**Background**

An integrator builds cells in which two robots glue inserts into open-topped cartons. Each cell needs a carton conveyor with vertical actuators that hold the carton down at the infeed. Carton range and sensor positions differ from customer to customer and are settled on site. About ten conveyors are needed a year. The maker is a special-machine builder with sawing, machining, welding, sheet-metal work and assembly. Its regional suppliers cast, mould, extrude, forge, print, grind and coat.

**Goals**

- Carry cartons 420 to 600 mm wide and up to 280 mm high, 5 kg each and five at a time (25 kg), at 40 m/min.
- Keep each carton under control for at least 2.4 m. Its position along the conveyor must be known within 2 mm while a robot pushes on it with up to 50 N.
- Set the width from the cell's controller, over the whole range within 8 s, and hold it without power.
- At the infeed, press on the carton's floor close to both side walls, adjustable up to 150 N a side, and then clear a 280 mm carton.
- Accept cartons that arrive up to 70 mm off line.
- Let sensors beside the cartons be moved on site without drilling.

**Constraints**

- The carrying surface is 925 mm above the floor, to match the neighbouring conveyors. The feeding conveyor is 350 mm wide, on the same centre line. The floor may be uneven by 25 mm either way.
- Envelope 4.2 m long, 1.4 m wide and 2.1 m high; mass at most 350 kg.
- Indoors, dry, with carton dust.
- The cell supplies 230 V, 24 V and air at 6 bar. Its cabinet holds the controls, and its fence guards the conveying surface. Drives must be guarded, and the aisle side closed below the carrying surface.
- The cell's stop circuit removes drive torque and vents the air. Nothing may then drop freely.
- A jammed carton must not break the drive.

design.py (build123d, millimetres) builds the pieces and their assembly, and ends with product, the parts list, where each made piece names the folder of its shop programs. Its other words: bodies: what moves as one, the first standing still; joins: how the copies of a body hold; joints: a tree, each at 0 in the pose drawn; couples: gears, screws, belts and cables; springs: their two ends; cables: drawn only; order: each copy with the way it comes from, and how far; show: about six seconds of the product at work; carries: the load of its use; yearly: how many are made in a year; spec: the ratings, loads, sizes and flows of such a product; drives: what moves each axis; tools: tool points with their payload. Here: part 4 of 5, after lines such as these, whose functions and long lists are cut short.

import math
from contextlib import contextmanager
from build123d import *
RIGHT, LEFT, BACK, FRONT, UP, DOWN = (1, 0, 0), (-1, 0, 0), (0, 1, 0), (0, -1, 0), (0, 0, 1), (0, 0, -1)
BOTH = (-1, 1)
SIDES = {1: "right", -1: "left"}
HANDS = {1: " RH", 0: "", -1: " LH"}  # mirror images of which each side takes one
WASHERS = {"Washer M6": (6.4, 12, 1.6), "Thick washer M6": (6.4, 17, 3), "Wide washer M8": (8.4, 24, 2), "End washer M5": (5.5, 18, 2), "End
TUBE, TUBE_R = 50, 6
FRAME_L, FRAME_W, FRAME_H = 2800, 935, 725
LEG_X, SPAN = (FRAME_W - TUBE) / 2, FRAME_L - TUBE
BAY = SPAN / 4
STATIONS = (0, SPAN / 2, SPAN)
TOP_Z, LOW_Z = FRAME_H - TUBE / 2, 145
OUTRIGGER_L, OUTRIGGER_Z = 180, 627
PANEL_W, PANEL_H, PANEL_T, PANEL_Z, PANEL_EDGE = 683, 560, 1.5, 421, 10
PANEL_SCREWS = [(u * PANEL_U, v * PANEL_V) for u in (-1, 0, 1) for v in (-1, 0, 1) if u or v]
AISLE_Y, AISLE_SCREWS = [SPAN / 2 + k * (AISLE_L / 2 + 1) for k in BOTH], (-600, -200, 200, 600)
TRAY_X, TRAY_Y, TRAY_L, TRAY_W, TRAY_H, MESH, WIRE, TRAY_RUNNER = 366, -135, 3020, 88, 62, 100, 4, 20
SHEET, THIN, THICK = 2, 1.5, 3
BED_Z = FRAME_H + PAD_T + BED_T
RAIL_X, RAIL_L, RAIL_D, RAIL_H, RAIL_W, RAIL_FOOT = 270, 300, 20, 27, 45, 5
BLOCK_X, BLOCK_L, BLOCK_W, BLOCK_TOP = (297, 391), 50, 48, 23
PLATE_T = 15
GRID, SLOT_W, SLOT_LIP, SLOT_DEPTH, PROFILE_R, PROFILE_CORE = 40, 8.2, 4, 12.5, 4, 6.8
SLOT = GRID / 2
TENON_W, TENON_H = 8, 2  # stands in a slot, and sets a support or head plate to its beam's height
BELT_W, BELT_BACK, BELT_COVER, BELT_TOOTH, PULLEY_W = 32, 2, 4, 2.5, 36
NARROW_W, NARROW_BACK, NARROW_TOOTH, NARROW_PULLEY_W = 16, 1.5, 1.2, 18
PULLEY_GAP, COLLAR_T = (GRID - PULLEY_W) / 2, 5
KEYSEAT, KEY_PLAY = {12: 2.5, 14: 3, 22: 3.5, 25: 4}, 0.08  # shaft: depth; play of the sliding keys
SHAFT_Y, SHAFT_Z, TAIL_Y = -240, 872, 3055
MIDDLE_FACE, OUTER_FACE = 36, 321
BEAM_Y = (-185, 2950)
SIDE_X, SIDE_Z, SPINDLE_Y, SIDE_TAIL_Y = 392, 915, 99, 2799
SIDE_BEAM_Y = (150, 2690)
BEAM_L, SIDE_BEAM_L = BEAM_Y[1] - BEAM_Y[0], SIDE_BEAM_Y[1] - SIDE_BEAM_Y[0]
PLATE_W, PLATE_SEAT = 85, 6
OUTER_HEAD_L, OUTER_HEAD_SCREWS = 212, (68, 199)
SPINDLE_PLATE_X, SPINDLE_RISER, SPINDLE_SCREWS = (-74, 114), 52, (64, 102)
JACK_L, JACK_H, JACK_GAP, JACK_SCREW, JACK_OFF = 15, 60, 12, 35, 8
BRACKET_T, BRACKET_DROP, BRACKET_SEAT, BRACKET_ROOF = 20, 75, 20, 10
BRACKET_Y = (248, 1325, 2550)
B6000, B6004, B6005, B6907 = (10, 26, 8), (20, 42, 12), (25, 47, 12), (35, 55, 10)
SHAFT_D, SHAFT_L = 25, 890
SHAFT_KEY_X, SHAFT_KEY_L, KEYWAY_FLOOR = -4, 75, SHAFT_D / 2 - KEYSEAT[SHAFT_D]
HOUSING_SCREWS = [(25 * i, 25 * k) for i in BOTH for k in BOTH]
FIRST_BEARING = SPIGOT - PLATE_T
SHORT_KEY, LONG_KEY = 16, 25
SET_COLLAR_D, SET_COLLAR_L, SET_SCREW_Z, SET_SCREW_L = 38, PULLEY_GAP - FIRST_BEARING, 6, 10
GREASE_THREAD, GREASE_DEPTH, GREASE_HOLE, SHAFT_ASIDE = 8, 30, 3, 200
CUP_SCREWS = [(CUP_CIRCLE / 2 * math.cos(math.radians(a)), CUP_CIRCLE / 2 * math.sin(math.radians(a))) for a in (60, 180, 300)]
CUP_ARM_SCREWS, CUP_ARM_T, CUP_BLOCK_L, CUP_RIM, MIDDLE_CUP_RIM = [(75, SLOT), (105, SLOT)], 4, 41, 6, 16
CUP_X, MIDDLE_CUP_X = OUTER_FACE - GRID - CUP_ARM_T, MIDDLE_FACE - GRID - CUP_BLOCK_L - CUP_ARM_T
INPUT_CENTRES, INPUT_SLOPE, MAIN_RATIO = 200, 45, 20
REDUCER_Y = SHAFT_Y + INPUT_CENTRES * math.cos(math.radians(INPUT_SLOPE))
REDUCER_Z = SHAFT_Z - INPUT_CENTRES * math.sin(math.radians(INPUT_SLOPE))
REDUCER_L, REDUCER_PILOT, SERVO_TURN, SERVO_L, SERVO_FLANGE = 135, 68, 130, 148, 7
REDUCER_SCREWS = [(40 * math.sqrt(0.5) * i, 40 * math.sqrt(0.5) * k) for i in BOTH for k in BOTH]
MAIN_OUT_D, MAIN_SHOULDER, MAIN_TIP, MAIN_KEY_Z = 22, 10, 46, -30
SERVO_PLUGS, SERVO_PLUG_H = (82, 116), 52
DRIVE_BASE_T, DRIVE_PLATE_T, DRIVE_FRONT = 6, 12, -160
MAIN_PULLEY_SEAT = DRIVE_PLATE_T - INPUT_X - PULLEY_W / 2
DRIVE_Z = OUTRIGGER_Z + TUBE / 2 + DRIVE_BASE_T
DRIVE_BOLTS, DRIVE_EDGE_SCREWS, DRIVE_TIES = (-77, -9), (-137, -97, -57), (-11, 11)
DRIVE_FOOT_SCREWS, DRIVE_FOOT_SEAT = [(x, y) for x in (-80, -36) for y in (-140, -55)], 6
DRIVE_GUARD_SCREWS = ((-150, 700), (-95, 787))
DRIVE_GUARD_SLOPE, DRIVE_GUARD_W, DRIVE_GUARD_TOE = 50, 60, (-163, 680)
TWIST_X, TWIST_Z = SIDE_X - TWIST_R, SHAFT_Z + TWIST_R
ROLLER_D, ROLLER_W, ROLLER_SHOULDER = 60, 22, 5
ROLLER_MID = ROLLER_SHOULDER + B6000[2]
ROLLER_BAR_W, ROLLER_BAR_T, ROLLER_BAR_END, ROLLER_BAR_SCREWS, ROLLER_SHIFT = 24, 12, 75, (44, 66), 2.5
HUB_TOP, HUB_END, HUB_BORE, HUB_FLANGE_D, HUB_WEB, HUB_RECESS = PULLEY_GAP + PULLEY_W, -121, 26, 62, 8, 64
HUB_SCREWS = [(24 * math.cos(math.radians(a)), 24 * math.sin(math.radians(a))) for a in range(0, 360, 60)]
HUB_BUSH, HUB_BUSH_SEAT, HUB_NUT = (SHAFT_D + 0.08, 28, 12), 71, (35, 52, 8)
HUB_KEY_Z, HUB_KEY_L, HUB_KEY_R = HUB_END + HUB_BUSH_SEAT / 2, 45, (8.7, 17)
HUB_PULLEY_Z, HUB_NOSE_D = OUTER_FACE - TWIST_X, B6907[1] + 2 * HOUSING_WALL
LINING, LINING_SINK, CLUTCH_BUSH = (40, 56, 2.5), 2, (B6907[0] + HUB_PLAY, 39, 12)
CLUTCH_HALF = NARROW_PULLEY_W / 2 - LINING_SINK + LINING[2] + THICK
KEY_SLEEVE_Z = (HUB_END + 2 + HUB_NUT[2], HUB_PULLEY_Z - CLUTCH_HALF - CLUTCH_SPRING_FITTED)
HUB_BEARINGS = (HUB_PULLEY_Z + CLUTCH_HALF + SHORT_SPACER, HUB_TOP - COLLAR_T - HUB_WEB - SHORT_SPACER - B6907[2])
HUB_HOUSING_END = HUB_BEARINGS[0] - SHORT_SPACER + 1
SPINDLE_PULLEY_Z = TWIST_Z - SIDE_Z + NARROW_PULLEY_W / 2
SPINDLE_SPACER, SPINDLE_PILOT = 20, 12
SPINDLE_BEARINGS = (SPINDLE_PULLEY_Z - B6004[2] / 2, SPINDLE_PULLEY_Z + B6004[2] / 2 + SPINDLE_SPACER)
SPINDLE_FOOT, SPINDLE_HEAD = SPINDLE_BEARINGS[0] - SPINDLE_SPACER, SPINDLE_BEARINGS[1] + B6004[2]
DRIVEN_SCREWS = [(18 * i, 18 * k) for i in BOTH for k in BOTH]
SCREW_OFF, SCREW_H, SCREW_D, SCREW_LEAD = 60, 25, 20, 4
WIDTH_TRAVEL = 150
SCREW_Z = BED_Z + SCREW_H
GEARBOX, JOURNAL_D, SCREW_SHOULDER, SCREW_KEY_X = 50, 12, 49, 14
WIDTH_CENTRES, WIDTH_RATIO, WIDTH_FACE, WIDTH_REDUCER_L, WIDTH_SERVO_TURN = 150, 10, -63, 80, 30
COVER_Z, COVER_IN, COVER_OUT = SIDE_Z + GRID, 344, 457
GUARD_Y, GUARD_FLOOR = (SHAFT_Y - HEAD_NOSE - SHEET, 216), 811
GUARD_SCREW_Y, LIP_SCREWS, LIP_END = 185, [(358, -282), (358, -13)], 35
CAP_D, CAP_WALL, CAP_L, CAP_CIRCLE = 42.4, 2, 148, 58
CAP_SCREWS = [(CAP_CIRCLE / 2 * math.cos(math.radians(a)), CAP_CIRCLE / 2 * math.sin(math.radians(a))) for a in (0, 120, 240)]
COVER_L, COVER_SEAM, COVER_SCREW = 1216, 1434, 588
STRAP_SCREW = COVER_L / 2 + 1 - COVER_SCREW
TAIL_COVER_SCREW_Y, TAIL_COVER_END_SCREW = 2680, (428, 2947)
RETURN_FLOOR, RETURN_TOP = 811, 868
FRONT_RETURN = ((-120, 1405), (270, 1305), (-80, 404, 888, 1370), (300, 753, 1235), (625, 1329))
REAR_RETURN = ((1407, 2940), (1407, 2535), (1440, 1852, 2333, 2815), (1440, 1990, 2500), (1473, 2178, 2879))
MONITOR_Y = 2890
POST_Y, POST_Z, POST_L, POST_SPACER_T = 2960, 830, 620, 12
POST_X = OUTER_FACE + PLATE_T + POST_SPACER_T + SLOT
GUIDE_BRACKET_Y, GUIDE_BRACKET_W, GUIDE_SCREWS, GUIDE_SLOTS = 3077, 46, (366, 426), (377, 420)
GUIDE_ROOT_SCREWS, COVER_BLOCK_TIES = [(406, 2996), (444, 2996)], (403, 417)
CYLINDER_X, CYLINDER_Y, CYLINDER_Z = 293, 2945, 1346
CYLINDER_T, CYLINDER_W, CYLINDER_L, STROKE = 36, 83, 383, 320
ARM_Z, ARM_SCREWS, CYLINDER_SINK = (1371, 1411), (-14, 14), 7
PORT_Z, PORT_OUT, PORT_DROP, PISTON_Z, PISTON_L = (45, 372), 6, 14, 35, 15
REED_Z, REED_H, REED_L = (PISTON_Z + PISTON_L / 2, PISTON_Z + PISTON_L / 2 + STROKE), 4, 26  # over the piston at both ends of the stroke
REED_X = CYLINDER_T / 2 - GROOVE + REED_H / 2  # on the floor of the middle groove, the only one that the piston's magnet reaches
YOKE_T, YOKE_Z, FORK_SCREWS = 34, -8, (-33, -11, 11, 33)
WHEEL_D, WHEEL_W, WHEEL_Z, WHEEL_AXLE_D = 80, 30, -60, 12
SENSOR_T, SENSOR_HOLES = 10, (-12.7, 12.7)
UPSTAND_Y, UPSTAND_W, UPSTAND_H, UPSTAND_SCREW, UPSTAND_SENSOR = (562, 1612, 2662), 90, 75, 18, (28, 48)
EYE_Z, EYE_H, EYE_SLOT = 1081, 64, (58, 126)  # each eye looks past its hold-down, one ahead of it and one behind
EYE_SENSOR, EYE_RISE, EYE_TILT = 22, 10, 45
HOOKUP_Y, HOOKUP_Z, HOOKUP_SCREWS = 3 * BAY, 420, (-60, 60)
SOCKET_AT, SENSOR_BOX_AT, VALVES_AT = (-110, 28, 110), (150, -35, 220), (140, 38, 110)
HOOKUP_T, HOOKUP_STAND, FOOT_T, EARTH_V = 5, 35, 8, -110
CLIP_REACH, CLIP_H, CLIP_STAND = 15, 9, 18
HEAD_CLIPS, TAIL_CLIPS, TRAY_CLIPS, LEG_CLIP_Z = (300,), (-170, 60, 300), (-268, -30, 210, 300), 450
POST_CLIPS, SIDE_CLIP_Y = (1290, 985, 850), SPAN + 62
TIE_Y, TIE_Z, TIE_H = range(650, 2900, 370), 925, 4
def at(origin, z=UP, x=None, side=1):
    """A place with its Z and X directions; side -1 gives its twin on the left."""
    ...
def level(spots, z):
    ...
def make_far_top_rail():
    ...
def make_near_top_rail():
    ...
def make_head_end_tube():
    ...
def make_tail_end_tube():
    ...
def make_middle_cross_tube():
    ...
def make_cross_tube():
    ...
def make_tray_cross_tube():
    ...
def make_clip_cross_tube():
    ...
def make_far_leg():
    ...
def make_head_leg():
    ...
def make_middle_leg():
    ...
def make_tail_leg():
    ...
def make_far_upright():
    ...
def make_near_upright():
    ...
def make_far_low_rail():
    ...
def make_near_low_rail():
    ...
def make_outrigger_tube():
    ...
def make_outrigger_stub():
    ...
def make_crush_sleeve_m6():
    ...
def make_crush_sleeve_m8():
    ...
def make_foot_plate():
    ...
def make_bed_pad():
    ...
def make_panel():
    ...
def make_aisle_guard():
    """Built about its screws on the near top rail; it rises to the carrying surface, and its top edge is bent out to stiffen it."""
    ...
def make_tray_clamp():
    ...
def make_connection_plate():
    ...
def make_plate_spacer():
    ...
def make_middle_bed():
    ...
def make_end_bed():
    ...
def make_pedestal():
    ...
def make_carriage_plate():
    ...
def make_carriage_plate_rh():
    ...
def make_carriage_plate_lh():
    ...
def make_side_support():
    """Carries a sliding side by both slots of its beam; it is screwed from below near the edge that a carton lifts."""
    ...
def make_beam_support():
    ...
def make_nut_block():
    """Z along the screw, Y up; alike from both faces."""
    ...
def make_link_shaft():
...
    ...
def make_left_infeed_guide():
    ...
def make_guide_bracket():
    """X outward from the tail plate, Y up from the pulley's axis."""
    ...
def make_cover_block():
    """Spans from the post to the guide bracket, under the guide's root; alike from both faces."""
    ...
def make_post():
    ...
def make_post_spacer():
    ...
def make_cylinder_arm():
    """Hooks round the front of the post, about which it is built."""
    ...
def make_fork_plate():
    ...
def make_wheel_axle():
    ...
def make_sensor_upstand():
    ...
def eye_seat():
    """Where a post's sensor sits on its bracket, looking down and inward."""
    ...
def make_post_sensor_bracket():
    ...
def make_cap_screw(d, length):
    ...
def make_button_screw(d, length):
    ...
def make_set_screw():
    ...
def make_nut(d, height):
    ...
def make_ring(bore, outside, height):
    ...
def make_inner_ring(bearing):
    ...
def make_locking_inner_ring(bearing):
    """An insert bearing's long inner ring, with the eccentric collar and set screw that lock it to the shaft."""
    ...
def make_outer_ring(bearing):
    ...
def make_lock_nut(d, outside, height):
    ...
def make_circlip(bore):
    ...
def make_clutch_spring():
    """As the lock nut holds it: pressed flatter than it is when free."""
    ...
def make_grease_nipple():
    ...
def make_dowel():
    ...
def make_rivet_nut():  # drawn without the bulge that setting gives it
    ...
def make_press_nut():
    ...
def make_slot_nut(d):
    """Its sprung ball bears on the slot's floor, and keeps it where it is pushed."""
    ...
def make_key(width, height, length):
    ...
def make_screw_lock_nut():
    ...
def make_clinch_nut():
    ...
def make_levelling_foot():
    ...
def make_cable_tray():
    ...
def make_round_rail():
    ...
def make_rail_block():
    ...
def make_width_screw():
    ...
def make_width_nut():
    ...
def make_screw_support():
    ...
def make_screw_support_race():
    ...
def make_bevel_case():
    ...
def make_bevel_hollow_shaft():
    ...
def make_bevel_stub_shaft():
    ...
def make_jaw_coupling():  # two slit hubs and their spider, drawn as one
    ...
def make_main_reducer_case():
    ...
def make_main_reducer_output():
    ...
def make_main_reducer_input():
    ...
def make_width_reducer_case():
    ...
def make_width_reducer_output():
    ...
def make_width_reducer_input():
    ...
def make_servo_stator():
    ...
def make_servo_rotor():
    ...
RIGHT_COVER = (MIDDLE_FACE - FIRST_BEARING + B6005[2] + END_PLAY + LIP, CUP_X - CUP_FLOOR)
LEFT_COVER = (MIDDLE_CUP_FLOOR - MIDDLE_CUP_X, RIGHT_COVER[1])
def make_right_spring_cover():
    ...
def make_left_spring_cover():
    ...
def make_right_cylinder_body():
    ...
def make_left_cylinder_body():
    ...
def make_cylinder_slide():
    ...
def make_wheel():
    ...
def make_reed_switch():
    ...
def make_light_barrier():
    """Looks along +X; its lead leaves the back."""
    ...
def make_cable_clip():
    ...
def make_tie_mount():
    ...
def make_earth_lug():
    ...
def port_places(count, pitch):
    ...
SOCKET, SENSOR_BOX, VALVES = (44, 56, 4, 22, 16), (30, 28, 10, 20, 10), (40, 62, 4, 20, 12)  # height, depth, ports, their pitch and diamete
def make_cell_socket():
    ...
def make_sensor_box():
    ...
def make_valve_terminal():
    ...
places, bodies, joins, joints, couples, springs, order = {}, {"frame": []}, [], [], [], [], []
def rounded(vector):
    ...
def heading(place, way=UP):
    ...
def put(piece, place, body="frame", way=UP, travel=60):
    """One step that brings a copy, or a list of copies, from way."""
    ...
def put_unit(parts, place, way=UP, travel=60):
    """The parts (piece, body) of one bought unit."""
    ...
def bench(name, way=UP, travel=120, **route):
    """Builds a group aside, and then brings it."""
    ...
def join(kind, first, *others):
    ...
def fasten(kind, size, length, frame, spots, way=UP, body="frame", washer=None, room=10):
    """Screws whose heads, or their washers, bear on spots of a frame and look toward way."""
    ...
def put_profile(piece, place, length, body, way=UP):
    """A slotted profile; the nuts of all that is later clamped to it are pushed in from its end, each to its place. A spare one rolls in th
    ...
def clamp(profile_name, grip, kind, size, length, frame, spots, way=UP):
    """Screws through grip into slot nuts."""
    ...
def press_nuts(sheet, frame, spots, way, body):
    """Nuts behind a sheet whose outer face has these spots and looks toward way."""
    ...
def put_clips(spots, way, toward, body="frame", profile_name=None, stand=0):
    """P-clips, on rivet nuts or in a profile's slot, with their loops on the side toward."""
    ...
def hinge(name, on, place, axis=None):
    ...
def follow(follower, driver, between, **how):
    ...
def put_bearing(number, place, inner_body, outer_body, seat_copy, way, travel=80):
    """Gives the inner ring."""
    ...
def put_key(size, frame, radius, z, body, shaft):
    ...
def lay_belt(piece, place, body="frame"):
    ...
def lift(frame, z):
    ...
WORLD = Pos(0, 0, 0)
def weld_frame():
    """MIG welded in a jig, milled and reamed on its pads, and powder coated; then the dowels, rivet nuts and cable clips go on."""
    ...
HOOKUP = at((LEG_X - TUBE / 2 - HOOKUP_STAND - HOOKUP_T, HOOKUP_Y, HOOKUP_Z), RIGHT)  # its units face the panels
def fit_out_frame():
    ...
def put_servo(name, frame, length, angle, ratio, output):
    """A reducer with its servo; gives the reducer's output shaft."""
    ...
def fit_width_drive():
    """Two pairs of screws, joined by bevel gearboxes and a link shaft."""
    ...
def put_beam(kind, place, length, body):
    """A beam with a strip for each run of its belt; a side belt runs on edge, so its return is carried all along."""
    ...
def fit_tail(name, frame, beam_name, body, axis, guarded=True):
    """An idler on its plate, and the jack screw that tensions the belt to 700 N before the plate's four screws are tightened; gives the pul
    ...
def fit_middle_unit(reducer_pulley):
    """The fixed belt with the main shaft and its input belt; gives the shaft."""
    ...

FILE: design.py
def fit_main_drive():
    """Gives the reducer's pulley."""
    base, plate = Pos(0, 0, DRIVE_Z), at((0, REDUCER_Y, REDUCER_Z), RIGHT)
    put("Drive base", base)
    fasten("Cap", 8, 65, base, [(x, -OUTRIGGER_L, 0) for x in DRIVE_BOLTS])
    put("Nut M8", [at((x, -OUTRIGGER_L, OUTRIGGER_Z - TUBE / 2), DOWN) for x in DRIVE_BOLTS], way=DOWN)
    put("Drive foot", base, travel=120)
    fasten("Cap", 6, 12, base, level(DRIVE_FOOT_SCREWS, DRIVE_FOOT_SEAT))
    put("Drive plate", plate, travel=160)
    fasten("Cap", 6, 25, base, [(DRIVE_PLATE_T, y, PLATE_T / 2) for y in DRIVE_EDGE_SCREWS], RIGHT, washer="Washer M6")
    fasten("Cap", 6, 65, WORLD, [(DRIVE_PLATE_T / 2, TUBE / 2, TOP_Z + z) for z in DRIVE_TIES], BACK, washer="Thick washer M6")
    frame = lift(plate, DRIVE_PLATE_T)
    body = hinge("main reducer", "frame", frame)
    shaft = put_servo("Main", frame, REDUCER_L, -SERVO_TURN, MAIN_RATIO, body)
    fasten("Cap", 6, 16, frame, level(REDUCER_SCREWS, -PLATE_SEAT), DOWN)
    put("Reducer spacer", lift(frame, -MAIN_PULLEY_SEAT), body, LEFT)
    put_key(f"Key 6x6x{LONG_KEY}", frame, MAIN_OUT_D / 2 - KEYSEAT[MAIN_OUT_D], MAIN_KEY_Z, body, shaft)
    seat_place = frame * at((0, 0, -MAIN_PULLEY_SEAT), DOWN)
    pulley = put("Reducer pulley", seat_place, body, LEFT)
    fasten("Button", 8, 16, seat_place, [(0, 0, PULLEY_W - COLLAR_T)], UP, body, "End washer M8")
    return pulley


def fit_roller(k, s, body):
    """A deflection roller on its bar, on the head plate's face or under the spindle plate; it idles on the back of the slack strand."""
    foot, normal = roller_foot(k), Vector(UP if k else RIGHT)
    bar, pin = at(foot - normal * roller_height(), normal, BACK, s), at(foot, roller_stem(k), BACK, s)
    name = hinge(f"{SIDES[s]} roller {k + 1}", body, lift(pin, ROLLER_MID))
    with bench(name, (s, 0, 0)):
        shell = put("Deflection roller", pin, name)
        for z in (ROLLER_SHOULDER, ROLLER_MID):
            put_bearing(6000, lift(pin, z), body, name, shell, heading(pin))
        put("Roller pin", pin, body, heading(pin, DOWN))
        put("Roller bar" + HANDS[-s if k else s], bar, body, heading(pin, DOWN))
        fasten("Cap", 6, 30, pin, [(0, 0, ROLLER_MID + B6000[2])], UP, body, "Washer M6")
    fasten("Cap", 6, 25, bar, [(x, 0, 0 if k else ROLLER_BAR_T) for x in ROLLER_BAR_SCREWS], DOWN if k else UP, body, "Washer M6")


def hub_frame(s, x=BACK):
    return at((OUTER_FACE, SHAFT_Y, SHAFT_Z), LEFT, x, s)

def fit_hub(s, body, beam_name):
    """The sliding hub in its housing, with the bottom belt's pulley and the slip clutch; gives its joint, the hub and both pulleys."""
    frame, keyed, out, inward = hub_frame(s), hub_frame(s, UP), (s, 0, 0), (-s, 0, 0)
    hub = hinge(f"{SIDES[s]} hub", body, frame, RIGHT)
    with bench(hub, out):
        case = put("Hub housing", frame, body)
        first = put_bearing(6907, lift(frame, HUB_BEARINGS[1]), hub, body, case, out)
        put("Hub bearing spacer", lift(frame, HUB_BEARINGS[0] + B6907[2]), hub, out)
        second = put_bearing(6907, lift(frame, HUB_BEARINGS[0]), hub, body, case, out)
        join("snap", put("Hub circlip", lift(frame, HUB_BEARINGS[0] - 2.05), body, out), case)
        put("Outer head plate", frame, body, inward)
        fasten("Sunk", 5, 20, frame, level(HOUSING_SCREWS, HUB_HOUSING_END), DOWN, body)
        with bench(f"{hub} sleeve", inward, 170):
            sleeve = put("Sliding hub", keyed, hub)
            for z in (HUB_END + HUB_BUSH_SEAT - HUB_BUSH[2], HUB_END):
                join("press", put("Hub bush", lift(keyed, z), hub, out, 90), sleeve)  # both bores are sized last, reamed in line
            pulley = put("Hub pulley", lift(keyed, PULLEY_GAP), hub, out, 170)
            fasten("Sunk", 5, 12, keyed, level(HUB_SCREWS, HUB_TOP), UP, hub)
            put("Hub spacer", lift(keyed, HUB_BEARINGS[1] + B6907[2]), hub, out, 170)
        join("press", sleeve, first, second)  # against a tube under the inner rings, so that the balls bear nothing
        put("Hub spacer", lift(keyed, HUB_PULLEY_Z + CLUTCH_HALF), hub, out, 120)
        put("Driver pulley flange", lift(keyed, HUB_PULLEY_Z + CLUTCH_HALF - THICK), hub, out, 120)
        with bench(f"{hub} clutch", out):
            driver = put("Twist driver pulley", lift(keyed, HUB_PULLEY_Z - NARROW_PULLEY_W / 2), hub)
            join("press", put("Clutch bush", lift(keyed, HUB_PULLEY_Z - CLUTCH_BUSH[2] / 2), hub, inward), driver)
            for k in BOTH:
                face = keyed * at((0, 0, HUB_PULLEY_Z + k * (NARROW_PULLEY_W / 2 - LINING_SINK)), (0, 0, k))
                put("Clutch lining", face, hub, heading(face))
        put("Driver pulley flange", lift(keyed, HUB_PULLEY_Z - CLUTCH_HALF), hub, out, 120)
    clamp(beam_name, PLATE_SEAT, "Cap", 8, 16, frame, slot_spots(OUTER_HEAD_SCREWS, -PLATE_SEAT), DOWN)
    return hub, sleeve, pulley, driver


def key_hub(s, sleeve, shaft):
    """With the shaft in, the hub is turned until the keyway shows in its window; the lock nut then sets the clutch."""
    keyed, out, hub = hub_frame(s, UP), (s, 0, 0), f"{SIDES[s]} hub"
    put("Clutch spring", lift(keyed, KEY_SLEEVE_Z[1]), hub, out, 90)
    key = put_key("Hub key", keyed, HUB_KEY_R[0], HUB_KEY_Z, hub, sleeve)
    put("Key sleeve", lift(keyed, KEY_SLEEVE_Z[0]), hub, out, 90)
    put("Hub lock nut", lift(keyed, KEY_SLEEVE_Z[0] - HUB_NUT[2]), hub, out)
    follow(hub, "main shaft", [key, shaft], ratio=1)


def fit_spindle(s, body, beam_name):
    """The side belt's spindle, whose upper bearing carries 1.1 kN; gives its joint and its two pulleys."""
    frame = at((SIDE_X, SPINDLE_Y, SIDE_Z), UP, BACK, s)
    spindle, under = hinge(f"{SIDES[s]} spindle", body, lift(frame, SPINDLE_PULLEY_Z), (0, 0, s)), SPINDLE_PULLEY_Z - NARROW_PULLEY_W
    with bench(spindle, DOWN, 160):
        pulley = put("Spindle pulley", lift(frame, SPINDLE_PULLEY_Z), spindle)
        put_bearing(6004, lift(frame, SPINDLE_BEARINGS[1]), body, spindle, pulley, DOWN)
        put("Spindle spacer", lift(frame, SPINDLE_BEARINGS[1] - SPINDLE_SPACER), body, DOWN)
        put_bearing(6004, lift(frame, SPINDLE_BEARINGS[0]), body, spindle, pulley, DOWN)
        driven = put("Twist driven pulley", lift(frame, under), spindle, DOWN)
        put("Driven pulley flange", lift(frame, under - SHEET), spindle, DOWN)
        fasten("Cap", 4, 30, frame, level(DRIVEN_SCREWS, under - SHEET), DOWN, spindle)
        put("Spindle", frame, body, UP, 100)
        put("Spindle spacer", lift(frame, SPINDLE_FOOT), body, DOWN)
        put("Spindle plate", frame, body, DOWN)
        fasten("Sunk", 10, 25, frame, [(0, 0, spindle_underside())], DOWN, body)
    clamp(beam_name, BRACKET_SEAT, "Cap", 8, 30, frame, slot_spots(SPINDLE_SCREWS, -BRACKET_SEAT), DOWN)
    return spindle, pulley, driven


def fit_side(s, shaft):
    """One sliding side, built on the bench and lowered against its three supports while the main shaft and the spring cover's cup are pushed back."""
    side, hand, out = SIDES[s], SIDES[s].capitalize(), (s, 0, 0)
    body, mid = f"{side} side", OUTER_FACE - SLOT
    joints.append({"name": "width" if s > 0 else "left width", "type": "slide", "on": "frame", "moves": body, "at": [s * BLOCK_X[0], SPAN / 2, BED_Z + RAIL_H],
                   "axis": RIGHT, "range": sorted([0, -s * WIDTH_TRAVEL])})  # the controller's limits, just inside the rails' stop washers
    seats = [[s * x, SHAFT_Y, SHAFT_Z] for x in (RIGHT_COVER if s > 0 else LEFT_COVER)]
    cover = put(f"{hand} spring cover", at(seats[0], out), way=out, travel=SHAFT_L / 2)
    springs.append({"copy": cover, "from": ["frame", seats[0]], "to": [body, seats[1]]})
    face = at((CUP_X, SHAFT_Y, SHAFT_Z), LEFT, BACK, s)
    cup_name = put(f"{hand} cup", face, body, out, SHAFT_L / 2)
    with bench(body, path=[[-s * 2 * TENON_H, 0, 0], [0, 0, 200]], aside={shaft: [-s * SHAFT_ASIDE, 0, 0], cup_name: [-s * 10, 0, 0]}):
        bottom = put_beam("Bottom", at((s * mid, BEAM_Y[0], SHAFT_Z), BACK, UP), BEAM_L, body)
        hub, sleeve, head, driver = fit_hub(s, body, bottom)
        tail = fit_tail(f"{side} tail", at((OUTER_FACE, TAIL_Y, SHAFT_Z), LEFT, BACK, s), bottom, body, RIGHT)
        follow(f"{side} tail", hub, [tail, head], belt=lay_belt("Bottom belt", at((s * mid, SHAFT_Y, SHAFT_Z), RIGHT), body))
        put("Cup bracket", at((s * CUP_X - CUP_ARM_T * (s < 0), SHAFT_Y, SHAFT_Z), RIGHT), body, (-s, 0, 0))
        clamp(bottom, CUP_ARM_T, "Button", 8, 16, WORLD, [(s * CUP_X, SHAFT_Y + y, SHAFT_Z + z) for y, z in CUP_ARM_SCREWS], (-s, 0, 0))
        for piece, (_, _, inner, outer, _) in (("front", FRONT_RETURN), ("rear", REAR_RETURN)):
            if (s, piece) == (1, "rear"):
                with bench("return guard with sensor", DOWN, 70):
                    put_sensor(put("Right rear return guard", Pos(mid, 0, RETURN_FLOOR), body), THIN, at((mid, MONITOR_Y, RETURN_FLOOR - THIN), DOWN, LEFT), body)
            else:
                put(f"{hand} {piece} return guard", Pos(s * mid, 0, RETURN_FLOOR), body, DOWN, 70)
            for k, screws in ((-s, inner), (s, outer)):
                clamp(bottom, THIN, "Button", 5, 12, WORLD, [(s * mid + k * (SLOT + THIN), y, SHAFT_Z - SLOT) for y in screws], (k, 0, 0))

        brackets = [(at((OUTER_FACE, y, SIDE_Z), UP, RIGHT, s), (-1,) if k == 1 else BOTH) for k, y in enumerate(BRACKET_Y)]
        for frame, roof in brackets:
            put("Side bracket" if roof == BOTH else "Narrow side bracket", frame, body, out)
            clamp(bottom, BRACKET_SEAT, "Cap", 8, 30, frame, [(BRACKET_SEAT, 0, SHAFT_Z + k * SLOT - SIDE_Z) for k in BOTH], RIGHT)
        upper = put_beam("Side", at((SIDE_X, SIDE_BEAM_Y[0], SIDE_Z + SLOT), BACK, LEFT, s), SIDE_BEAM_L, body)
        for frame, roof in brackets:
            clamp(upper, BRACKET_ROOF, "Cap", 8, 20, frame, [(SIDE_X + k * SLOT - OUTER_FACE, 0, -BRACKET_ROOF) for k in roof], DOWN)
        spindle, head, driven = fit_spindle(s, body, upper)
        fit_roller(0, s, body)
        follow(spindle, hub, [driven, driver], ratio=1, belt=lay_belt(f"{hand} twisted belt", Pos(s * TWIST_X, SHAFT_Y, SHAFT_Z), body))
        tail = fit_tail(f"{side} side tail", at((SIDE_X, SIDE_TAIL_Y, SIDE_Z), UP, BACK, s), upper, body, (0, 0, s), guarded=False)
        follow(f"{side} side tail", spindle, [tail, head], belt=lay_belt("Side belt", at((s * SIDE_X, SPINDLE_Y, SIDE_Z + SLOT), UP, BACK), body))
        if s > 0:
            put_clips([(OUTER_FACE, SIDE_CLIP_Y, SHAFT_Z - SLOT)], RIGHT, FRONT, body, bottom, CLIP_STAND)
    clamp(bottom, PLATE_T, "Cap", 8, 25, WORLD, [(s * (OUTER_FACE + PLATE_T), y, SHAFT_Z + k * SLOT) for y in STATIONS for k in BOTH], out)
    for spot in level(CUP_SCREWS, CUP_RIM):
        fasten("Cap", 4, CUP_RIM + CUP_ARM_T, face, [spot], UP, body)
    fit_roller(1, s, body)
    return upper, sleeve


def put_sensor(sheet, t, frame, body, swings=False):
    """On two clinch nuts; one that swings has a loose nut behind its arc."""
    behind = [frame * at((0, y, -t), DOWN) for y in SENSOR_HOLES]
    join("press", sheet, *put("Clinch nut", behind[:2 - swings], body, heading(frame, DOWN), 10))
    put("Light barrier", frame, body, heading(frame), 40)
    fasten("Cap", 3, 16 if t > SHEET else 14, frame, [(0, y, SENSOR_T) for y in SENSOR_HOLES], UP, body)
    if swings:
        put("Nut M3", behind[1], body, heading(frame, DOWN), 10)


def cylinder_frame(s):
    return at((CYLINDER_X, CYLINDER_Y, CYLINDER_Z), UP, RIGHT, s)


def fit_post(s):
    side, out = SIDES[s], (s, 0, 0)
    body, face = f"{side} side", OUTER_FACE + PLATE_T
    put("Post spacer", at((face, POST_Y, SHAFT_Z), RIGHT, BACK, s), body, out)
    post = put_profile("Post", Pos(s * POST_X, POST_Y, POST_Z), POST_L, body, out)
    fasten("Cap", 8, 65, WORLD, [(s * (POST_X + SLOT), POST_Y, SHAFT_Z + k * SLOT) for k in BOTH], out, body, "Wide washer M8")
    put("Guide bracket", at((face, GUIDE_BRACKET_Y, SHAFT_Z), (0, -s, 0), RIGHT, s), body, out)
    fasten("Cap", 6, 60, WORLD, [(s * (face + GUIDE_BRACKET_W), GUIDE_BRACKET_Y, SHAFT_Z + k * SLOT) for k in BOTH], out, body)
    z = COVER_Z - BRACKET_T / 2
    frame = at((POST_X + SLOT, POST_Y, z), (0, 0, s), RIGHT, s)
    put("Cover block", frame, body, out)
    clamp(post, GRID, "Cap", 8, 50, frame, [(GRID, 0, 0)], RIGHT)
    fasten("Cap", 6, 30, WORLD, [(s * x, GUIDE_BRACKET_Y + BRACKET_T / 2, z) for x in COVER_BLOCK_TIES], BACK, body)
    return post


def fit_hold_down(s, post):
    side, out = SIDES[s], (s, 0, 0)
    body, slide, frame = f"{side} side", f"{side} hold-down", cylinder_frame(s)
    slot = EYE_SLOT[s < 0]
    eye = at((POST_X + SLOT, POST_Y - s * slot, EYE_Z), LEFT, (0, s, 0), s)
    with bench(f"{side} post sensor", out, 60):
        put_sensor(put("Post sensor bracket", eye, body), THICK, eye * eye_seat(), body, swings=True)
    clamp(post, THICK, "Button", 5, 14, eye, slot_spots([slot], -THICK), DOWN)
    put_clips([(s * POST_X, POST_Y + SLOT, z) for z in POST_CLIPS[:2 + (s < 0)]], BACK, out, body, post)
    put("Cylinder arm", [at((POST_X, POST_Y, z), (0, 0, s), RIGHT, s) for z in ARM_Z], body, FRONT)
    clamp(post, PLATE_T, "Cap", 8, 25, WORLD, [(s * POST_X, POST_Y - SLOT - PLATE_T, z) for z in ARM_Z], FRONT)
    joints.append({"name": slide, "type": "slide", "on": body, "moves": slide, "at": rounded(frame.position), "axis": DOWN, "range": [0, STROKE]})
    with bench(slide, (-s, 0, 0), 60):
        cylinder = put_unit([(f"{side.capitalize()} cylinder body", body), ("Cylinder slide", slide)], frame)
        axle = frame * at((0, 0, WHEEL_Z), RIGHT)
        for k in BOTH:
            fork = frame * at((k * YOKE_T / 2, 0, 0), (k, 0, 0), UP)
            put("Fork plate", fork, slide, heading(fork))
            fasten("Button", 5, 12, fork, [(YOKE_Z, y, THICK) for y in (FORK_SCREWS[1:3] if k > 0 else FORK_SCREWS[::3])], UP, slide)
            if k < 0:
                put("Wheel axle", axle, slide, out)
            fasten("Button", 6, 12, fork, [(WHEEL_Z, 0, THICK)], UP, slide)
            if k < 0:
                put("Wheel", axle, hinge(f"{side} wheel", slide, axle, RIGHT), out)
        join("clamp", cylinder[0], *put("Reed switch", [frame * Pos(REED_X, 0, z) for z in REED_Z], body, out))
    fasten("Cap", 5, 40, frame, [(CYLINDER_SINK - CYLINDER_T / 2, y, z - CYLINDER_Z) for z in ARM_Z for y in ARM_SCREWS], LEFT, body)
    return cylinder


def fit_covers(s, upper):
    side, hand, out = SIDES[s], SIDES[s].capitalize(), (s, 0, 0)
    body, top = f"{side} side", COVER_Z + SHEET

    def on_slots(y, layers=1):
        clamp(upper, layers * SHEET, "Button", 5, 10 + layers * SHEET, WORLD, [(s * SIDE_X + k * SLOT, y, COVER_Z + layers * SHEET) for k in BOTH])

    cap = at((COVER_OUT, SHAFT_Y, SHAFT_Z), RIGHT, UP, s)
    with bench(f"{side} box guard", out, 160):
        press_nuts(put(f"{hand} box guard", Pos(s * COVER_OUT, SHAFT_Y, SHAFT_Z), body), cap, level(CAP_SCREWS, 0), UP, body)
        with bench(f"{side} guard lip", (-s, 0, 0), 60):
            press_nuts(put(f"{hand} guard lip", Pos(s * COVER_IN, 0, COVER_Z), body), WORLD, [(s * x, y, COVER_Z) for x, y in LIP_SCREWS], UP, body)
        fasten("Button", 5, 8, WORLD, [(s * x, y, top) for x, y in LIP_SCREWS], UP, body)
        with bench(f"{side} shaft cap", out):
            foot = put("Cap flange", cap, body)
            join("weld", put("Cap tube", lift(cap, THICK), body, out), foot, put("Cap disc", lift(cap, THICK + CAP_L), body, out))  # TIG
        fasten("Button", 5, 12, cap, level(CAP_SCREWS, THICK), UP, body)
    on_slots(GUARD_SCREW_Y)
    fasten("Button", 5, 12, WORLD, [(s * (OUTER_FACE + PLATE_T / 2), GUARD_Y[0], SHAFT_Z)], FRONT, body)
    covers = []
    for k, name in zip(BOTH, ("front", "rear")):
        with bench(f"{side} {name} cover", UP, 60):
            covers.append(put("Side cover", at((SIDE_X, COVER_SEAM + k * (COVER_L / 2 + 1), COVER_Z), UP, RIGHT, s), body))
            press_nuts(covers[-1], WORLD, [(s * COVER_OUT, COVER_SEAM + k * STRAP_SCREW, COVER_Z - SLOT)], out, body)
    put("Cover strap", at((SIDE_X, COVER_SEAM, COVER_Z), UP, RIGHT, s), body, out, 130)
    for k in BOTH:
        on_slots(COVER_SEAM + k * STRAP_SCREW, 2)
        on_slots(COVER_SEAM + k * (STRAP_SCREW + 2 * COVER_SCREW))
    fasten("Button", 5, 8, WORLD, [(s * (COVER_OUT + SHEET), COVER_SEAM + k * STRAP_SCREW, COVER_Z - SLOT) for k in BOTH], out, body)
    put(f"{hand} infeed guide", Pos(s * SIDE_X, POST_Y, COVER_Z), body, UP, POST_L)
    covers.append(put(f"{hand} tail cover", Pos(s * SIDE_X, POST_Y, COVER_Z), body, UP, POST_L))
    fasten("Button", 5, 12, WORLD, [(s * x, GUIDE_BRACKET_Y, top) for x in GUIDE_SCREWS], UP, body)
    fasten("Button", 5, 12, WORLD, [(s * x, y, top) for x, y in (TAIL_COVER_END_SCREW, *GUIDE_ROOT_SCREWS)], UP, body)
    if s > 0:
        on_slots(TAIL_COVER_SCREW_Y)
        return
    for y in UPSTAND_Y:
        frame = Pos(-SIDE_X, y, top)
        with bench(f"upstand at {y}", UP, 60):
            put_sensor(put("Sensor upstand", frame, body), SHEET, frame * at((UPSTAND_SENSOR[0], SHEET, UPSTAND_SENSOR[1]), BACK, RIGHT), body)
        on_slots(y + UPSTAND_SCREW, 2)
    for y, mount in zip(TIE_Y, put("Tie mount", [at((-COVER_OUT, y, TIE_Z), LEFT) for y in TIE_Y], body, LEFT)):
        join("glue", mount, covers[(y > COVER_SEAM) + (y > COVER_SEAM + COVER_L)])


def fit_panels():
    for k in range(4):
        frame = at((FRAME_W / 2, (k + 0.5) * BAY, PANEL_Z), RIGHT)
        put("Panel" if k in (1, 2) else "End panel", frame, way=RIGHT)
        fasten("Button", 5, 12, frame, level(PANEL_SCREWS, PANEL_T))
    for y in AISLE_Y:
        frame = Pos(LEG_X, y, FRAME_H)
        put("Aisle guard", frame, way=RIGHT, travel=180)
        fasten("Button", 5, 12, frame, [(0, v, SHEET) for v in AISLE_SCREWS])


weld_frame()
fit_out_frame()
fit_width_drive()
main_shaft = fit_middle_unit(fit_main_drive())
put("Drive guard", at((DRIVE_PLATE_T, *DRIVE_GUARD_TOE), Vector(UP).rotate(Axis.X, -DRIVE_GUARD_SLOPE), LEFT), way=FRONT, travel=280)
fasten("Button", 5, 12, WORLD, [(DRIVE_PLATE_T + THIN, y, z) for y, z in DRIVE_GUARD_SCREWS], RIGHT)
sides, cylinders = {sign: fit_side(sign, main_shaft) for sign in SIDES}, {}
# Now that the shaft has its place, the spring covers are held back and both bearings' collars are locked in the running sense.
put("Set screw with nylon patch", Pos(MIDDLE_FACE - FIRST_BEARING - SET_SCREW_Z, SHAFT_Y, SHAFT_Z + KEYWAY_FLOOR + SET_SCREW_L), "main shaft")
for sign, (side_beam, sliding_hub) in sides.items():
    key_hub(sign, sliding_hub, main_shaft)
    put("Grease nipple", at((SHAFT_L / 2, SHAFT_Y, SHAFT_Z), RIGHT, UP, sign), "main shaft", (sign, 0, 0))
    upright = fit_post(sign)
    fit_covers(sign, side_beam)
    cylinders[sign] = fit_hold_down(sign, upright)
fit_panels()


# ---------------------------------------------------------------- leads and hoses

cables = []
TRAY_BED = LOW_Z + TUBE / 2 + 20
IN_BUNDLE = [(-2.1, 0), (2.1, 0), (0, -2.9), (0, 2.9), (3.1, 3.5), (-3.1, 3.5), (3.1, -3.5), (-3.1, -3.5)]


def run(body, d, *corners):
    """Points along straights, with each corner bent at four diameters."""
    corners = [Vector(c) for c in corners]
    ways = [(b - a).normalized() for a, b in zip(corners, corners[1:])]
    points = [(corners[0], ways[0])]
    for corner, come, go in zip(corners[1:], ways, ways[1:]):
        reach = 4 * d * math.tan(math.radians(come.get_angle(go) / 2))
        points += [(corner - come * reach, come), (corner + go * reach, go)]
    return [[body, rounded(point), rounded(way)] for point, way in [*points, (corners[-1], ways[-1])]]


def beside(middle, offset):
    """The corners of a lead that keeps its place in a bundle."""
    middle = [Vector(c) for c in middle]
    ways = [(b - a).normalized() for a, b in zip(middle, middle[1:])]
    corners = [middle[0] + Vector(offset)]
    for corner, come, go in zip(middle[1:], ways, ways[1:] + ways[-1:]):
        corners.append(corners[-1] + come * ((corner - corners[-1]).dot(come + go) / come.dot(come + go)))
    return [tuple(corner) for corner in corners]


def on_plate(u, v, height):
    return (HOOKUP * Pos(u, v, height)).position


def home(lane, item, unit, k):
    """The last corners of a lead: along its lane of the near tray, and up into port k."""
    high, deep, count, pitch, _ = unit
    x, y, z = on_plate(item[0] - port_places(count, pitch)[k], item[1] - high / 2 - 8, HOOKUP_T + deep - 10)
    return [(lane[0], y, lane[2]), (lane[0], y, lane[2] + 50), (x, y, HOOKUP_Z + EARTH_V), (x, y, z)]


def wire_servos():
    """Clipped under the end tubes and down the near legs."""
    d, height, inside = 7, FRAME_H - TUBE - CLIP_H, LEG_X - TUBE / 2 - CLIP_H
    main = at((DRIVE_PLATE_T + REDUCER_L, REDUCER_Y, REDUCER_Z), RIGHT) * Rot(0, 0, -SERVO_TURN)
    width = at((WIDTH_FACE - WIDTH_REDUCER_L, SPAN - SCREW_OFF + WIDTH_CENTRES, SCREW_Z), LEFT) * Rot(0, 0, -WIDTH_SERVO_TURN)
    for n, servo in enumerate((main, width)):
        for k, z in enumerate(SERVO_PLUGS):
            plug, way = (servo * Pos(SERVO_PLUG_H - 10, 12, z)).position, heading(servo, BACK)
            x, y = TRAY_X + 34 - 9 * (2 * n + k), n * SPAN + CLIP_REACH + d * (0.5 - k)
            path = [plug + way * 40, (plug.X, y + 80, height)] if n else [plug + way * ((height - plug.Z) / way.Z)]
            path += [(plug.X, y, height), (inside, y, height), (inside, y, TRAY_BED + 130), (x, y, TRAY_BED + 60), (x, y, TRAY_BED)]
            cables.append({"d": d, "finish": "black rubber", "through": run("frame", d, plug, *path, *home(path[-1], SOCKET_AT, SOCKET, 2 * n + k))})


def wire_trunks():
    """From the sides of the cell socket: 24 V and signals to the sensor box and the valve terminal, and earth to the frame."""
    (u, v, spacing), height = SOCKET_AT, HOOKUP_T + 18
    for k, item in zip(BOTH, (SENSOR_BOX_AT, VALVES_AT)):
        corners = [(u + spacing / 2 - 8, v + 10 * k), *[(-30, v + 10 * k), (30, item[1])] * (k < 0), (item[0] - item[2] / 2 + 8, item[1])]
        cables.append({"d": 7, "finish": "black rubber", "through": run("frame", 7, *[on_plate(*corner, height) for corner in corners])})
    side, lug = u - spacing / 2 + 8, HOOKUP_T + HOOKUP_STAND - 3
    corners = [(side, v, height), (side - 25, v, height), (side - 25, EARTH_V, height), (-60, EARTH_V, lug), (-15, EARTH_V, lug)]
    cables.append({"d": 4, "finish": "#7fa52a plastic", "through": run("frame", 4, *[on_plate(*corner) for corner in corners])})


def side_leads(s):
    """Each lead of a side, drawn as on the right: diameter, its own corners, and the height at which it joins the bundle behind the post."""
    leads, back = [], POST_Y + SLOT + CLIP_H
    for k, z in enumerate(PORT_Z):
        y, z = CYLINDER_Y + CYLINDER_W / 2 + PORT_OUT, CYLINDER_Z + z - PORT_DROP
        aside = [(CYLINDER_X, y, z - 20), (CYLINDER_X + 10, y, z - 60)] * k
        leads.append((4, [(CYLINDER_X, y, z), *aside, (CYLINDER_X + 10 * k, y, CYLINDER_Z + 10 + 4 * k)], CYLINDER_Z + 5 * k))
    for k, z in zip(BOTH, REED_Z):
        groove, leave = (CYLINDER_X + REED_X, CYLINDER_Y), CYLINDER_Z + 96
        leads.append((3, [(*groove, CYLINDER_Z + z - k * REED_L / 2), (*groove, leave + 10 * k), (groove[0] + 20, groove[1] + 3, leave + 3 * k),
                          (POST_X - SLOT - 2, back + 3 * k, leave + 2 * k)], leave - 8))
    x, y = POST_X + SLOT + 14, POST_Y - s * (EYE_SLOT[s < 0] + THICK + SENSOR_T / 2)
    tail = [Vector(POST_X + SLOT - EYE_SENSOR, y, EYE_Z + EYE_RISE) + Vector(RIGHT).rotate(Axis.Y, -EYE_TILT) * reach for reach in (10, 20)]
    leads.append((3, [*tail, (x, y, tail[1].Z), (x, y, EYE_Z - 42), (x, back + 3.5, EYE_Z - 42)], EYE_Z - 70))
    for k, y in enumerate(UPSTAND_Y * (s < 0)):
        y, z, x, low, end = y + SHEET + SENSOR_T / 2, COVER_Z + SHEET + UPSTAND_SENSOR[1], COVER_OUT + TIE_H, TIE_Z + 3.2 * (k - 1), back + 5 * k
        leads.append((3, [(SIDE_X - UPSTAND_SENSOR[0] + 10, y, z), (SIDE_X + 10, y, z), (SIDE_X + 30, y, COVER_Z + 12), (x, y, COVER_Z + 12), (x, y, low),
                          (x, end, low), (x, end, SIDE_Z - 22 - 4 * k)], SIDE_Z - 22 - 4 * k))
    return leads


def wire_side(s, inputs, outlets):
    """The bundle hangs from the side's last clip to a clip on the frame under the middle of its travel, so it is never pulled."""
    body, behind = f"{SIDES[s]} side", (POST_X + CLIP_REACH, POST_Y + SLOT + CLIP_H)
    drop, under, floor = (OUTER_FACE + CLIP_STAND + CLIP_H, SIDE_CLIP_Y - CLIP_REACH) if s > 0 else behind, SIDE_Z - 27, LOW_Z + TUBE / 2 + CLIP_H
    forward = [(*behind, under), (SIDE_X + 30, behind[1], under), (SIDE_X + 30, drop[1], under), (*drop, under)] * (s > 0)
    upper = [(*behind, CYLINDER_Z), *forward, (*drop, POST_Z - 10)]
    x, y = s * (drop[0] - WIDTH_TRAVEL / 2), SPAN - s * CLIP_REACH
    into_tray = ([(TRAY_X - 32, y, floor), (TRAY_X - 32, y - 45, TRAY_BED)] if s > 0 else
                 [(TRAY_CLIPS[2] + 25, y, floor), (TRAY_CLIPS[3] - 10, y, TRAY_BED), (TRAY_X - 14, y, TRAY_BED)])
    lower = [(x, y, floor + 60), (x, y, floor), *into_tray, (into_tray[-1][0], SPAN - 200, TRAY_BED)]
    leads = [(d, [*own, (behind[0] + u, behind[1] + v, z), *beside(upper, (u, v))[1:]]) for (d, own, z), (u, v) in zip(side_leads(s), IN_BUNDLE)]
    if s > 0:
        end, z = beside(upper, IN_BUNDLE[len(leads)])[-1], RETURN_FLOOR - THIN - SENSOR_T / 2
        leads.append((3, [(OUTER_FACE - 10, MONITOR_Y, z), (end[0], MONITOR_Y, z), (end[0], SIDE_CLIP_Y + 15, SHAFT_Z), (*end[:2], SHAFT_Z), end]))
    for (d, corners), offset in zip(leads, IN_BUNDLE):
        port = (VALVES_AT, VALVES, next(outlets)) if d == 4 else (SENSOR_BOX_AT, SENSOR_BOX, next(inputs))
        path = beside(lower, offset)[:-1]
        through = run(body, d, *[(s * x, y, z) for x, y, z in corners]) + run("frame", d, *path, *home(path[-1], *port))
        cables.append({"d": d, "finish": "dark grey plastic" if d == 4 else "black rubber", "through": through})


wire_servos()
wire_trunks()
free_inputs, free_outlets = iter(range(SENSOR_BOX[2])), iter(range(VALVES[2]))
for sign in SIDES:
    wire_side(sign, free_inputs, free_outlets)


def copies(piece, shape):
    return [place * shape for place in places[piece]]


if __name__ == "__main__":
    assembly = Compound(children=[
        *copies("Far top rail", make_far_top_rail()),  # Far top rail
        *copies("Near top rail", make_near_top_rail()),  # Near top rail
        *copies("Head end tube", make_head_end_tube()),  # Head end tube
        *copies("Tail end tube", make_tail_end_tube()),  # Tail end tube
        *copies("Middle cross tube", make_middle_cross_tube()),  # Middle cross tube
        *copies("Cross tube", make_cross_tube()),  # Cross tube
        *copies("Tray cross tube", make_tray_cross_tube()),  # Tray cross tube
        *copies("Clip cross tube", make_clip_cross_tube()),  # Clip cross tube
        *copies("Far leg", make_far_leg()),  # Far leg
        *copies("Head leg", make_head_leg()),  # Head leg
        *copies("Middle leg", make_middle_leg()),  # Middle leg
        *copies("Tail leg", make_tail_leg()),  # Tail leg
        *copies("Far upright", make_far_upright()),  # Far upright
        *copies("Near upright", make_near_upright()),  # Near upright
        *copies("Far low rail", make_far_low_rail()),  # Far low rail
        *copies("Near low rail", make_near_low_rail()),  # Near low rail
        *copies("Outrigger tube", make_outrigger_tube()),  # Outrigger tube
        *copies("Outrigger stub", make_outrigger_stub()),  # Outrigger stub
        *copies("Crush sleeve M6", make_crush_sleeve_m6()),  # Crush sleeve M6
        *copies("Crush sleeve M8", make_crush_sleeve_m8()),  # Crush sleeve M8
        *copies("Foot plate", make_foot_plate()),  # Foot plate
        *copies("Bed pad", make_bed_pad()),  # Bed pad
        *copies("Connection plate", make_connection_plate()),  # Connection plate
        *copies("Width drive bracket", make_width_drive_bracket()),  # Width drive bracket
        *copies("Drive base", make_drive_base()),  # Drive base
        *copies("Cup bracket", make_cup_bracket()),  # Cup bracket
        *copies("Bearing bracket", make_bearing_bracket()),  # Bearing bracket
        *copies("Cap flange", make_cap_flange()),  # Cap flange
        *copies("Cap tube", make_cap_tube()),  # Cap tube
        *copies("Cap disc", make_cap_disc()),  # Cap disc
        *copies("Fork plate", make_fork_plate()),  # Fork plate
        *copies("Panel", make_panel()),  # Panel
        *copies("Aisle guard", make_aisle_guard()),  # Aisle guard
        *copies("Drive guard", make_drive_guard()),  # Drive guard
        *copies("Width belt guard", make_width_belt_guard()),  # Width belt guard
        *copies("Middle return guard", make_middle_return_guard()),  # Middle return guard
        *copies("Side cover", make_side_cover()),  # Side cover
        *copies("Cover strap", make_cover_strap()),  # Cover strap
        *copies("Right front return guard", make_right_front_return_guard()),  # Right front return guard
        *copies("Left front return guard", make_left_front_return_guard()),  # Left front return guard
        *copies("Right rear return guard", make_right_rear_return_guard()),  # Right rear return guard
        *copies("Left rear return guard", make_left_rear_return_guard()),  # Left rear return guard
        *copies("Right guard lip", make_right_guard_lip()),  # Right guard lip
        *copies("Left guard lip", make_left_guard_lip()),  # Left guard lip
        *copies("Right tail cover", make_right_tail_cover()),  # Right tail cover
        *copies("Left tail cover", make_left_tail_cover()),  # Left tail cover
        *copies("Sensor upstand", make_sensor_upstand()),  # Sensor upstand
        *copies("Post sensor bracket", make_post_sensor_bracket()),  # Post sensor bracket
        *copies("Right box guard", make_right_box_guard()),  # Right box guard
        *copies("Left box guard", make_left_box_guard()),  # Left box guard
        *copies("Right infeed guide", make_right_infeed_guide()),  # Right infeed guide
        *copies("Left infeed guide", make_left_infeed_guide()),  # Left infeed guide
        *copies("End panel", make_panel()),  # End panel
        *copies("Tray clamp", make_tray_clamp()),  # Tray clamp
        *copies("Input pulley flange", make_input_pulley_flange()),  # Input pulley flange
        *copies("Driver pulley flange", make_driver_pulley_flange()),  # Driver pulley flange
        *copies("Driven pulley flange", make_driven_pulley_flange()),  # Driven pulley flange
        *copies("Width pulley flange", make_width_pulley_flange()),  # Width pulley flange
        *copies("Width motor flange", make_width_motor_flange()),  # Width motor flange
        *copies("Middle bed", make_middle_bed()),  # Middle bed
        *copies("End bed", make_end_bed()),  # End bed
        *copies("Pedestal", make_pedestal()),  # Pedestal
        *copies("Carriage plate", make_carriage_plate()),  # Carriage plate
        *copies("Carriage plate RH", make_carriage_plate_rh()),  # Carriage plate RH
        *copies("Carriage plate LH", make_carriage_plate_lh()),  # Carriage plate LH
        *copies("Beam support", make_beam_support()),  # Beam support
        *copies("Side support", make_side_support()),  # Side support
        *copies("Nut block", make_nut_block()),  # Nut block
        *copies("Middle head plate", make_middle_head_plate()),  # Middle head plate
        *copies("Outer head plate", make_outer_head_plate()),  # Outer head plate
        *copies("Spindle plate", make_spindle_plate()),  # Spindle plate
        *copies("Tail plate", make_tail_plate()),  # Tail plate
        *copies("Jack block", make_jack_block()),  # Jack block
        *copies("Side bracket", make_side_bracket()),  # Side bracket
        *copies("Narrow side bracket", make_narrow_side_bracket()),  # Narrow side bracket
        *copies("Shaft pulley", make_shaft_pulley()),  # Shaft pulley
        *copies("Input pulley", make_input_pulley()),  # Input pulley
        *copies("Hub pulley", make_hub_pulley()),  # Hub pulley
        *copies("Spindle pulley", make_spindle_pulley()),  # Spindle pulley
        *copies("Tail pulley", make_tail_pulley()),  # Tail pulley

        *copies("Twist driver pulley", make_twist_driver_pulley()),  # Twist driver pulley
        *copies("Twist driven pulley", make_twist_driven_pulley()),  # Twist driven pulley
        *copies("Width pulley", make_width_pulley()),  # Width pulley
        *copies("Shaft housing", make_shaft_housing()),  # Shaft housing
        *copies("Hub housing", make_hub_housing()),  # Hub housing
        *copies("Cup block", make_cup_block()),  # Cup block
        *copies("Left cup", make_left_cup()),  # Left cup
        *copies("Reducer pulley", make_reducer_pulley()),  # Reducer pulley
        *copies("Width motor pulley", make_width_motor_pulley()),  # Width motor pulley
        *copies("Drive foot", make_drive_foot()),  # Drive foot
        *copies("Drive plate", make_drive_plate()),  # Drive plate
        *copies("Guide bracket", make_guide_bracket()),  # Guide bracket
        *copies("Cover block", make_cover_block()),  # Cover block
        *copies("Post spacer", make_post_spacer()),  # Post spacer
        *copies("Cylinder arm", make_cylinder_arm()),  # Cylinder arm
        *copies("Roller bar RH", make_roller_bar_rh()),  # Roller bar RH
        *copies("Roller bar LH", make_roller_bar_lh()),  # Roller bar LH
        *copies("Plate spacer", make_plate_spacer()),  # Plate spacer
        *copies("Bottom beam", make_bottom_beam()),  # Bottom beam
        *copies("Side beam", make_side_beam()),  # Side beam
        *copies("Post", make_post()),  # Post
        *copies("Bottom strip", make_bottom_strip()),  # Bottom strip
        *copies("Side strip", make_side_strip()),  # Side strip
        *copies("Return strip", make_return_strip()),  # Return strip
        *copies("Nip guard", make_nip_guard()),  # Nip guard
        *copies("Right cup", make_right_cup()),  # Right cup
        *copies("Middle cup", make_middle_cup()),  # Middle cup
        *copies("Main shaft", make_main_shaft()),  # Main shaft
        *copies("Set collar", make_set_collar()),  # Set collar
        *copies("Sliding hub", make_sliding_hub()),  # Sliding hub
        *copies("Hub key", make_hub_key()),  # Hub key
        *copies("Key sleeve", make_key_sleeve()),  # Key sleeve
        *copies("Spindle", make_spindle()),  # Spindle
        *copies("Shaft spacer", make_shaft_spacer()),  # Shaft spacer
        *copies("Hub spacer", make_hub_spacer()),  # Hub spacer
        *copies("Hub bearing spacer", make_hub_bearing_spacer()),  # Hub bearing spacer
        *copies("Spindle spacer", make_spindle_spacer()),  # Spindle spacer
        *copies("Short spacer", make_short_spacer()),  # Short spacer
        *copies("Reducer spacer", make_reducer_spacer()),  # Reducer spacer
        *copies("Width motor spacer", make_width_motor_spacer()),  # Width motor spacer
        *copies("Roller pin", make_roller_pin()),  # Roller pin
        *copies("Deflection roller", make_deflection_roller()),  # Deflection roller
        *copies("Wheel axle", make_wheel_axle()),  # Wheel axle
        *copies("Tail axle", make_tail_axle()),  # Tail axle
        *copies("Link shaft", make_link_shaft()),  # Link shaft
        *copies("Jack screw", make_cap_screw(8, JACK_SCREW)),  # Jack screw
        *copies("Set screw with nylon patch", make_set_screw()),  # Set screw with nylon patch
        *copies("Nut M3", make_nut(3, 2.4)),  # Nut M3
        *copies("Nut M8", make_nut(8, 6.8)),  # Nut M8
        *copies("Foot nut", make_nut(12, 6)),  # Foot nut
        *copies("Washer M6", make_ring(*WASHERS["Washer M6"])),  # Washer M6
        *copies("Clinch nut", make_clinch_nut()),  # Clinch nut
        *copies("Dowel", make_dowel()),  # Dowel
        *copies("Screw lock nut", make_screw_lock_nut()),  # Screw lock nut
        *copies("Bearing 6000 inner", make_inner_ring(B6000)),  # Bearing 6000 inner
        *copies("Bearing 6004 inner", make_inner_ring(B6004)),  # Bearing 6004 inner
        *copies("Bearing 6005 inner", make_locking_inner_ring(B6005)),  # Bearing 6005 inner
        *copies("Bearing 6907 inner", make_inner_ring(B6907)),  # Bearing 6907 inner
        *copies("Bearing 6000 outer", make_outer_ring(B6000)),  # Bearing 6000 outer
        *copies("Bearing 6004 outer", make_outer_ring(B6004)),  # Bearing 6004 outer
        *copies("Bearing 6005 outer", make_outer_ring(B6005)),  # Bearing 6005 outer
        *copies("Bearing 6907 outer", make_outer_ring(B6907)),  # Bearing 6907 outer
        *copies("Slot nut M5", make_slot_nut(5)),  # Slot nut M5
        *copies("Slot nut M8", make_slot_nut(8)),  # Slot nut M8
        *copies("Rivet nut", make_rivet_nut()),  # Rivet nut
        *copies("Press nut", make_press_nut()),  # Press nut
        *copies("Thick washer M6", make_ring(*WASHERS["Thick washer M6"])),  # Thick washer M6
        *copies("End washer M5", make_ring(*WASHERS["End washer M5"])),  # End washer M5
        *copies("End washer M8", make_ring(*WASHERS["End washer M8"])),  # End washer M8
        *copies("Wide washer M8", make_ring(*WASHERS["Wide washer M8"])),  # Wide washer M8
        *copies("Hub lock nut", make_lock_nut(*HUB_NUT)),  # Hub lock nut
        *copies("Hub bush", make_ring(*HUB_BUSH)),  # Hub bush
        *copies("Clutch bush", make_ring(*CLUTCH_BUSH)),  # Clutch bush
        *copies("Clutch lining", make_ring(*LINING)),  # Clutch lining
        *copies("Clutch spring", make_clutch_spring()),  # Clutch spring
        *copies("Grease nipple", make_grease_nipple()),  # Grease nipple
        *copies("Clip stand", make_ring(5.3, 12, CLIP_STAND)),  # Clip stand
        *copies("Circlip", make_circlip(B6004[1])),  # Circlip
        *copies("Hub circlip", make_circlip(B6907[1])),  # Hub circlip
        *copies("Key 8x7x75", make_key(8, 7, SHAFT_KEY_L)),  # Key 8x7x75
        *copies("Key 6x6x25", make_key(6, 6, LONG_KEY)),  # Key 6x6x25
        *copies("Key 5x5x16", make_key(5, 5, SHORT_KEY)),  # Key 5x5x16
        *copies("Key 4x4x16", make_key(4, 4, SHORT_KEY)),  # Key 4x4x16
        *copies("Levelling foot", make_levelling_foot()),  # Levelling foot
        *copies("Cable tray", make_cable_tray()),  # Cable tray
        *copies("Round rail", make_round_rail()),  # Round rail
        *copies("Rail block", make_rail_block()),  # Rail block
        *copies("Right width screw", make_width_screw()),  # Right width screw
        *copies("Right width nut", make_width_nut()),  # Right width nut
        *copies("Left width screw", make_width_screw()),  # Left width screw
        *copies("Left width nut", make_width_nut()),  # Left width nut
        *copies("Link bush", make_ring(JOURNAL_D + 0.06, 16, 20)),  # Link bush
        *copies("Jaw coupling", make_jaw_coupling()),  # Jaw coupling
        *copies("Screw support", make_screw_support()),  # Screw support
        *copies("Screw support race", make_screw_support_race()),  # Screw support race
        *copies("Bevel case", make_bevel_case()),  # Bevel case
        *copies("Bevel hollow shaft", make_bevel_hollow_shaft()),  # Bevel hollow shaft
        *copies("Bevel stub shaft", make_bevel_stub_shaft()),  # Bevel stub shaft
        *copies("Main reducer case", make_main_reducer_case()),  # Main reducer case
        *copies("Main reducer output", make_main_reducer_output()),  # Main reducer output
        *copies("Main reducer input", make_main_reducer_input()),  # Main reducer input
        *copies("Width reducer case", make_width_reducer_case()),  # Width reducer case
        *copies("Width reducer output", make_width_reducer_output()),  # Width reducer output
        *copies("Width reducer input", make_width_reducer_input()),  # Width reducer input
        *copies("Servo stator", make_servo_stator()),  # Servo stator
        *copies("Servo rotor", make_servo_rotor()),  # Servo rotor
        *copies("Bottom belt", make_bottom_belt()),  # Bottom belt
        *copies("Side belt", make_side_belt()),  # Side belt
        *copies("Input belt", make_input_belt()),  # Input belt
        *copies("Width belt", make_width_belt()),  # Width belt
        *copies("Right twisted belt", make_right_twisted_belt()),  # Right twisted belt
        *copies("Left twisted belt", make_left_twisted_belt()),  # Left twisted belt
        *copies("Right spring cover", make_right_spring_cover()),  # Right spring cover
        *copies("Left spring cover", make_left_spring_cover()),  # Left spring cover
        *copies("Right cylinder body", make_right_cylinder_body()),  # Right cylinder body
        *copies("Left cylinder body", make_left_cylinder_body()),  # Left cylinder body
        *copies("Cylinder slide", make_cylinder_slide()),  # Cylinder slide
        *copies("Wheel", make_wheel()),  # Wheel
        *copies("Reed switch", make_reed_switch()),  # Reed switch
        *copies("Light barrier", make_light_barrier()),  # Light barrier
        *copies("Cable clip", make_cable_clip()),  # Cable clip
        *copies("Tie mount", make_tie_mount()),  # Tie mount
        *copies("Earth lug", make_earth_lug()),  # Earth lug
        *copies("Cell socket", make_cell_socket()),  # Cell socket
        *copies("Sensor box", make_sensor_box()),  # Sensor box
        *copies("Valve terminal", make_valve_terminal()),  # Valve terminal
        *copies("Button screw M5x8 with nylon patch", make_button_screw(5, 8)),  # Button screw M5x8 with nylon patch
        *copies("Button screw M5x12 with nylon patch", make_button_screw(5, 12)),  # Button screw M5x12 with nylon patch
        *copies("Button screw M5x14 with nylon patch", make_button_screw(5, 14)),  # Button screw M5x14 with nylon patch
        *copies("Button screw M5x16 with nylon patch", make_button_screw(5, 16)),  # Button screw M5x16 with nylon patch
        *copies("Button screw M5x30 with nylon patch", make_button_screw(5, 30)),  # Button screw M5x30 with nylon patch
        *copies("Button screw M6x12 with nylon patch", make_button_screw(6, 12)),  # Button screw M6x12 with nylon patch
        *copies("Button screw M8x16 with nylon patch", make_button_screw(8, 16)),  # Button screw M8x16 with nylon patch
        *copies("Cap screw M3x14 with nylon patch", make_cap_screw(3, 14)),  # Cap screw M3x14 with nylon patch
        *copies("Cap screw M3x16 with nylon patch", make_cap_screw(3, 16)),  # Cap screw M3x16 with nylon patch
        *copies("Cap screw M4x10 with nylon patch", make_cap_screw(4, 10)),  # Cap screw M4x10 with nylon patch
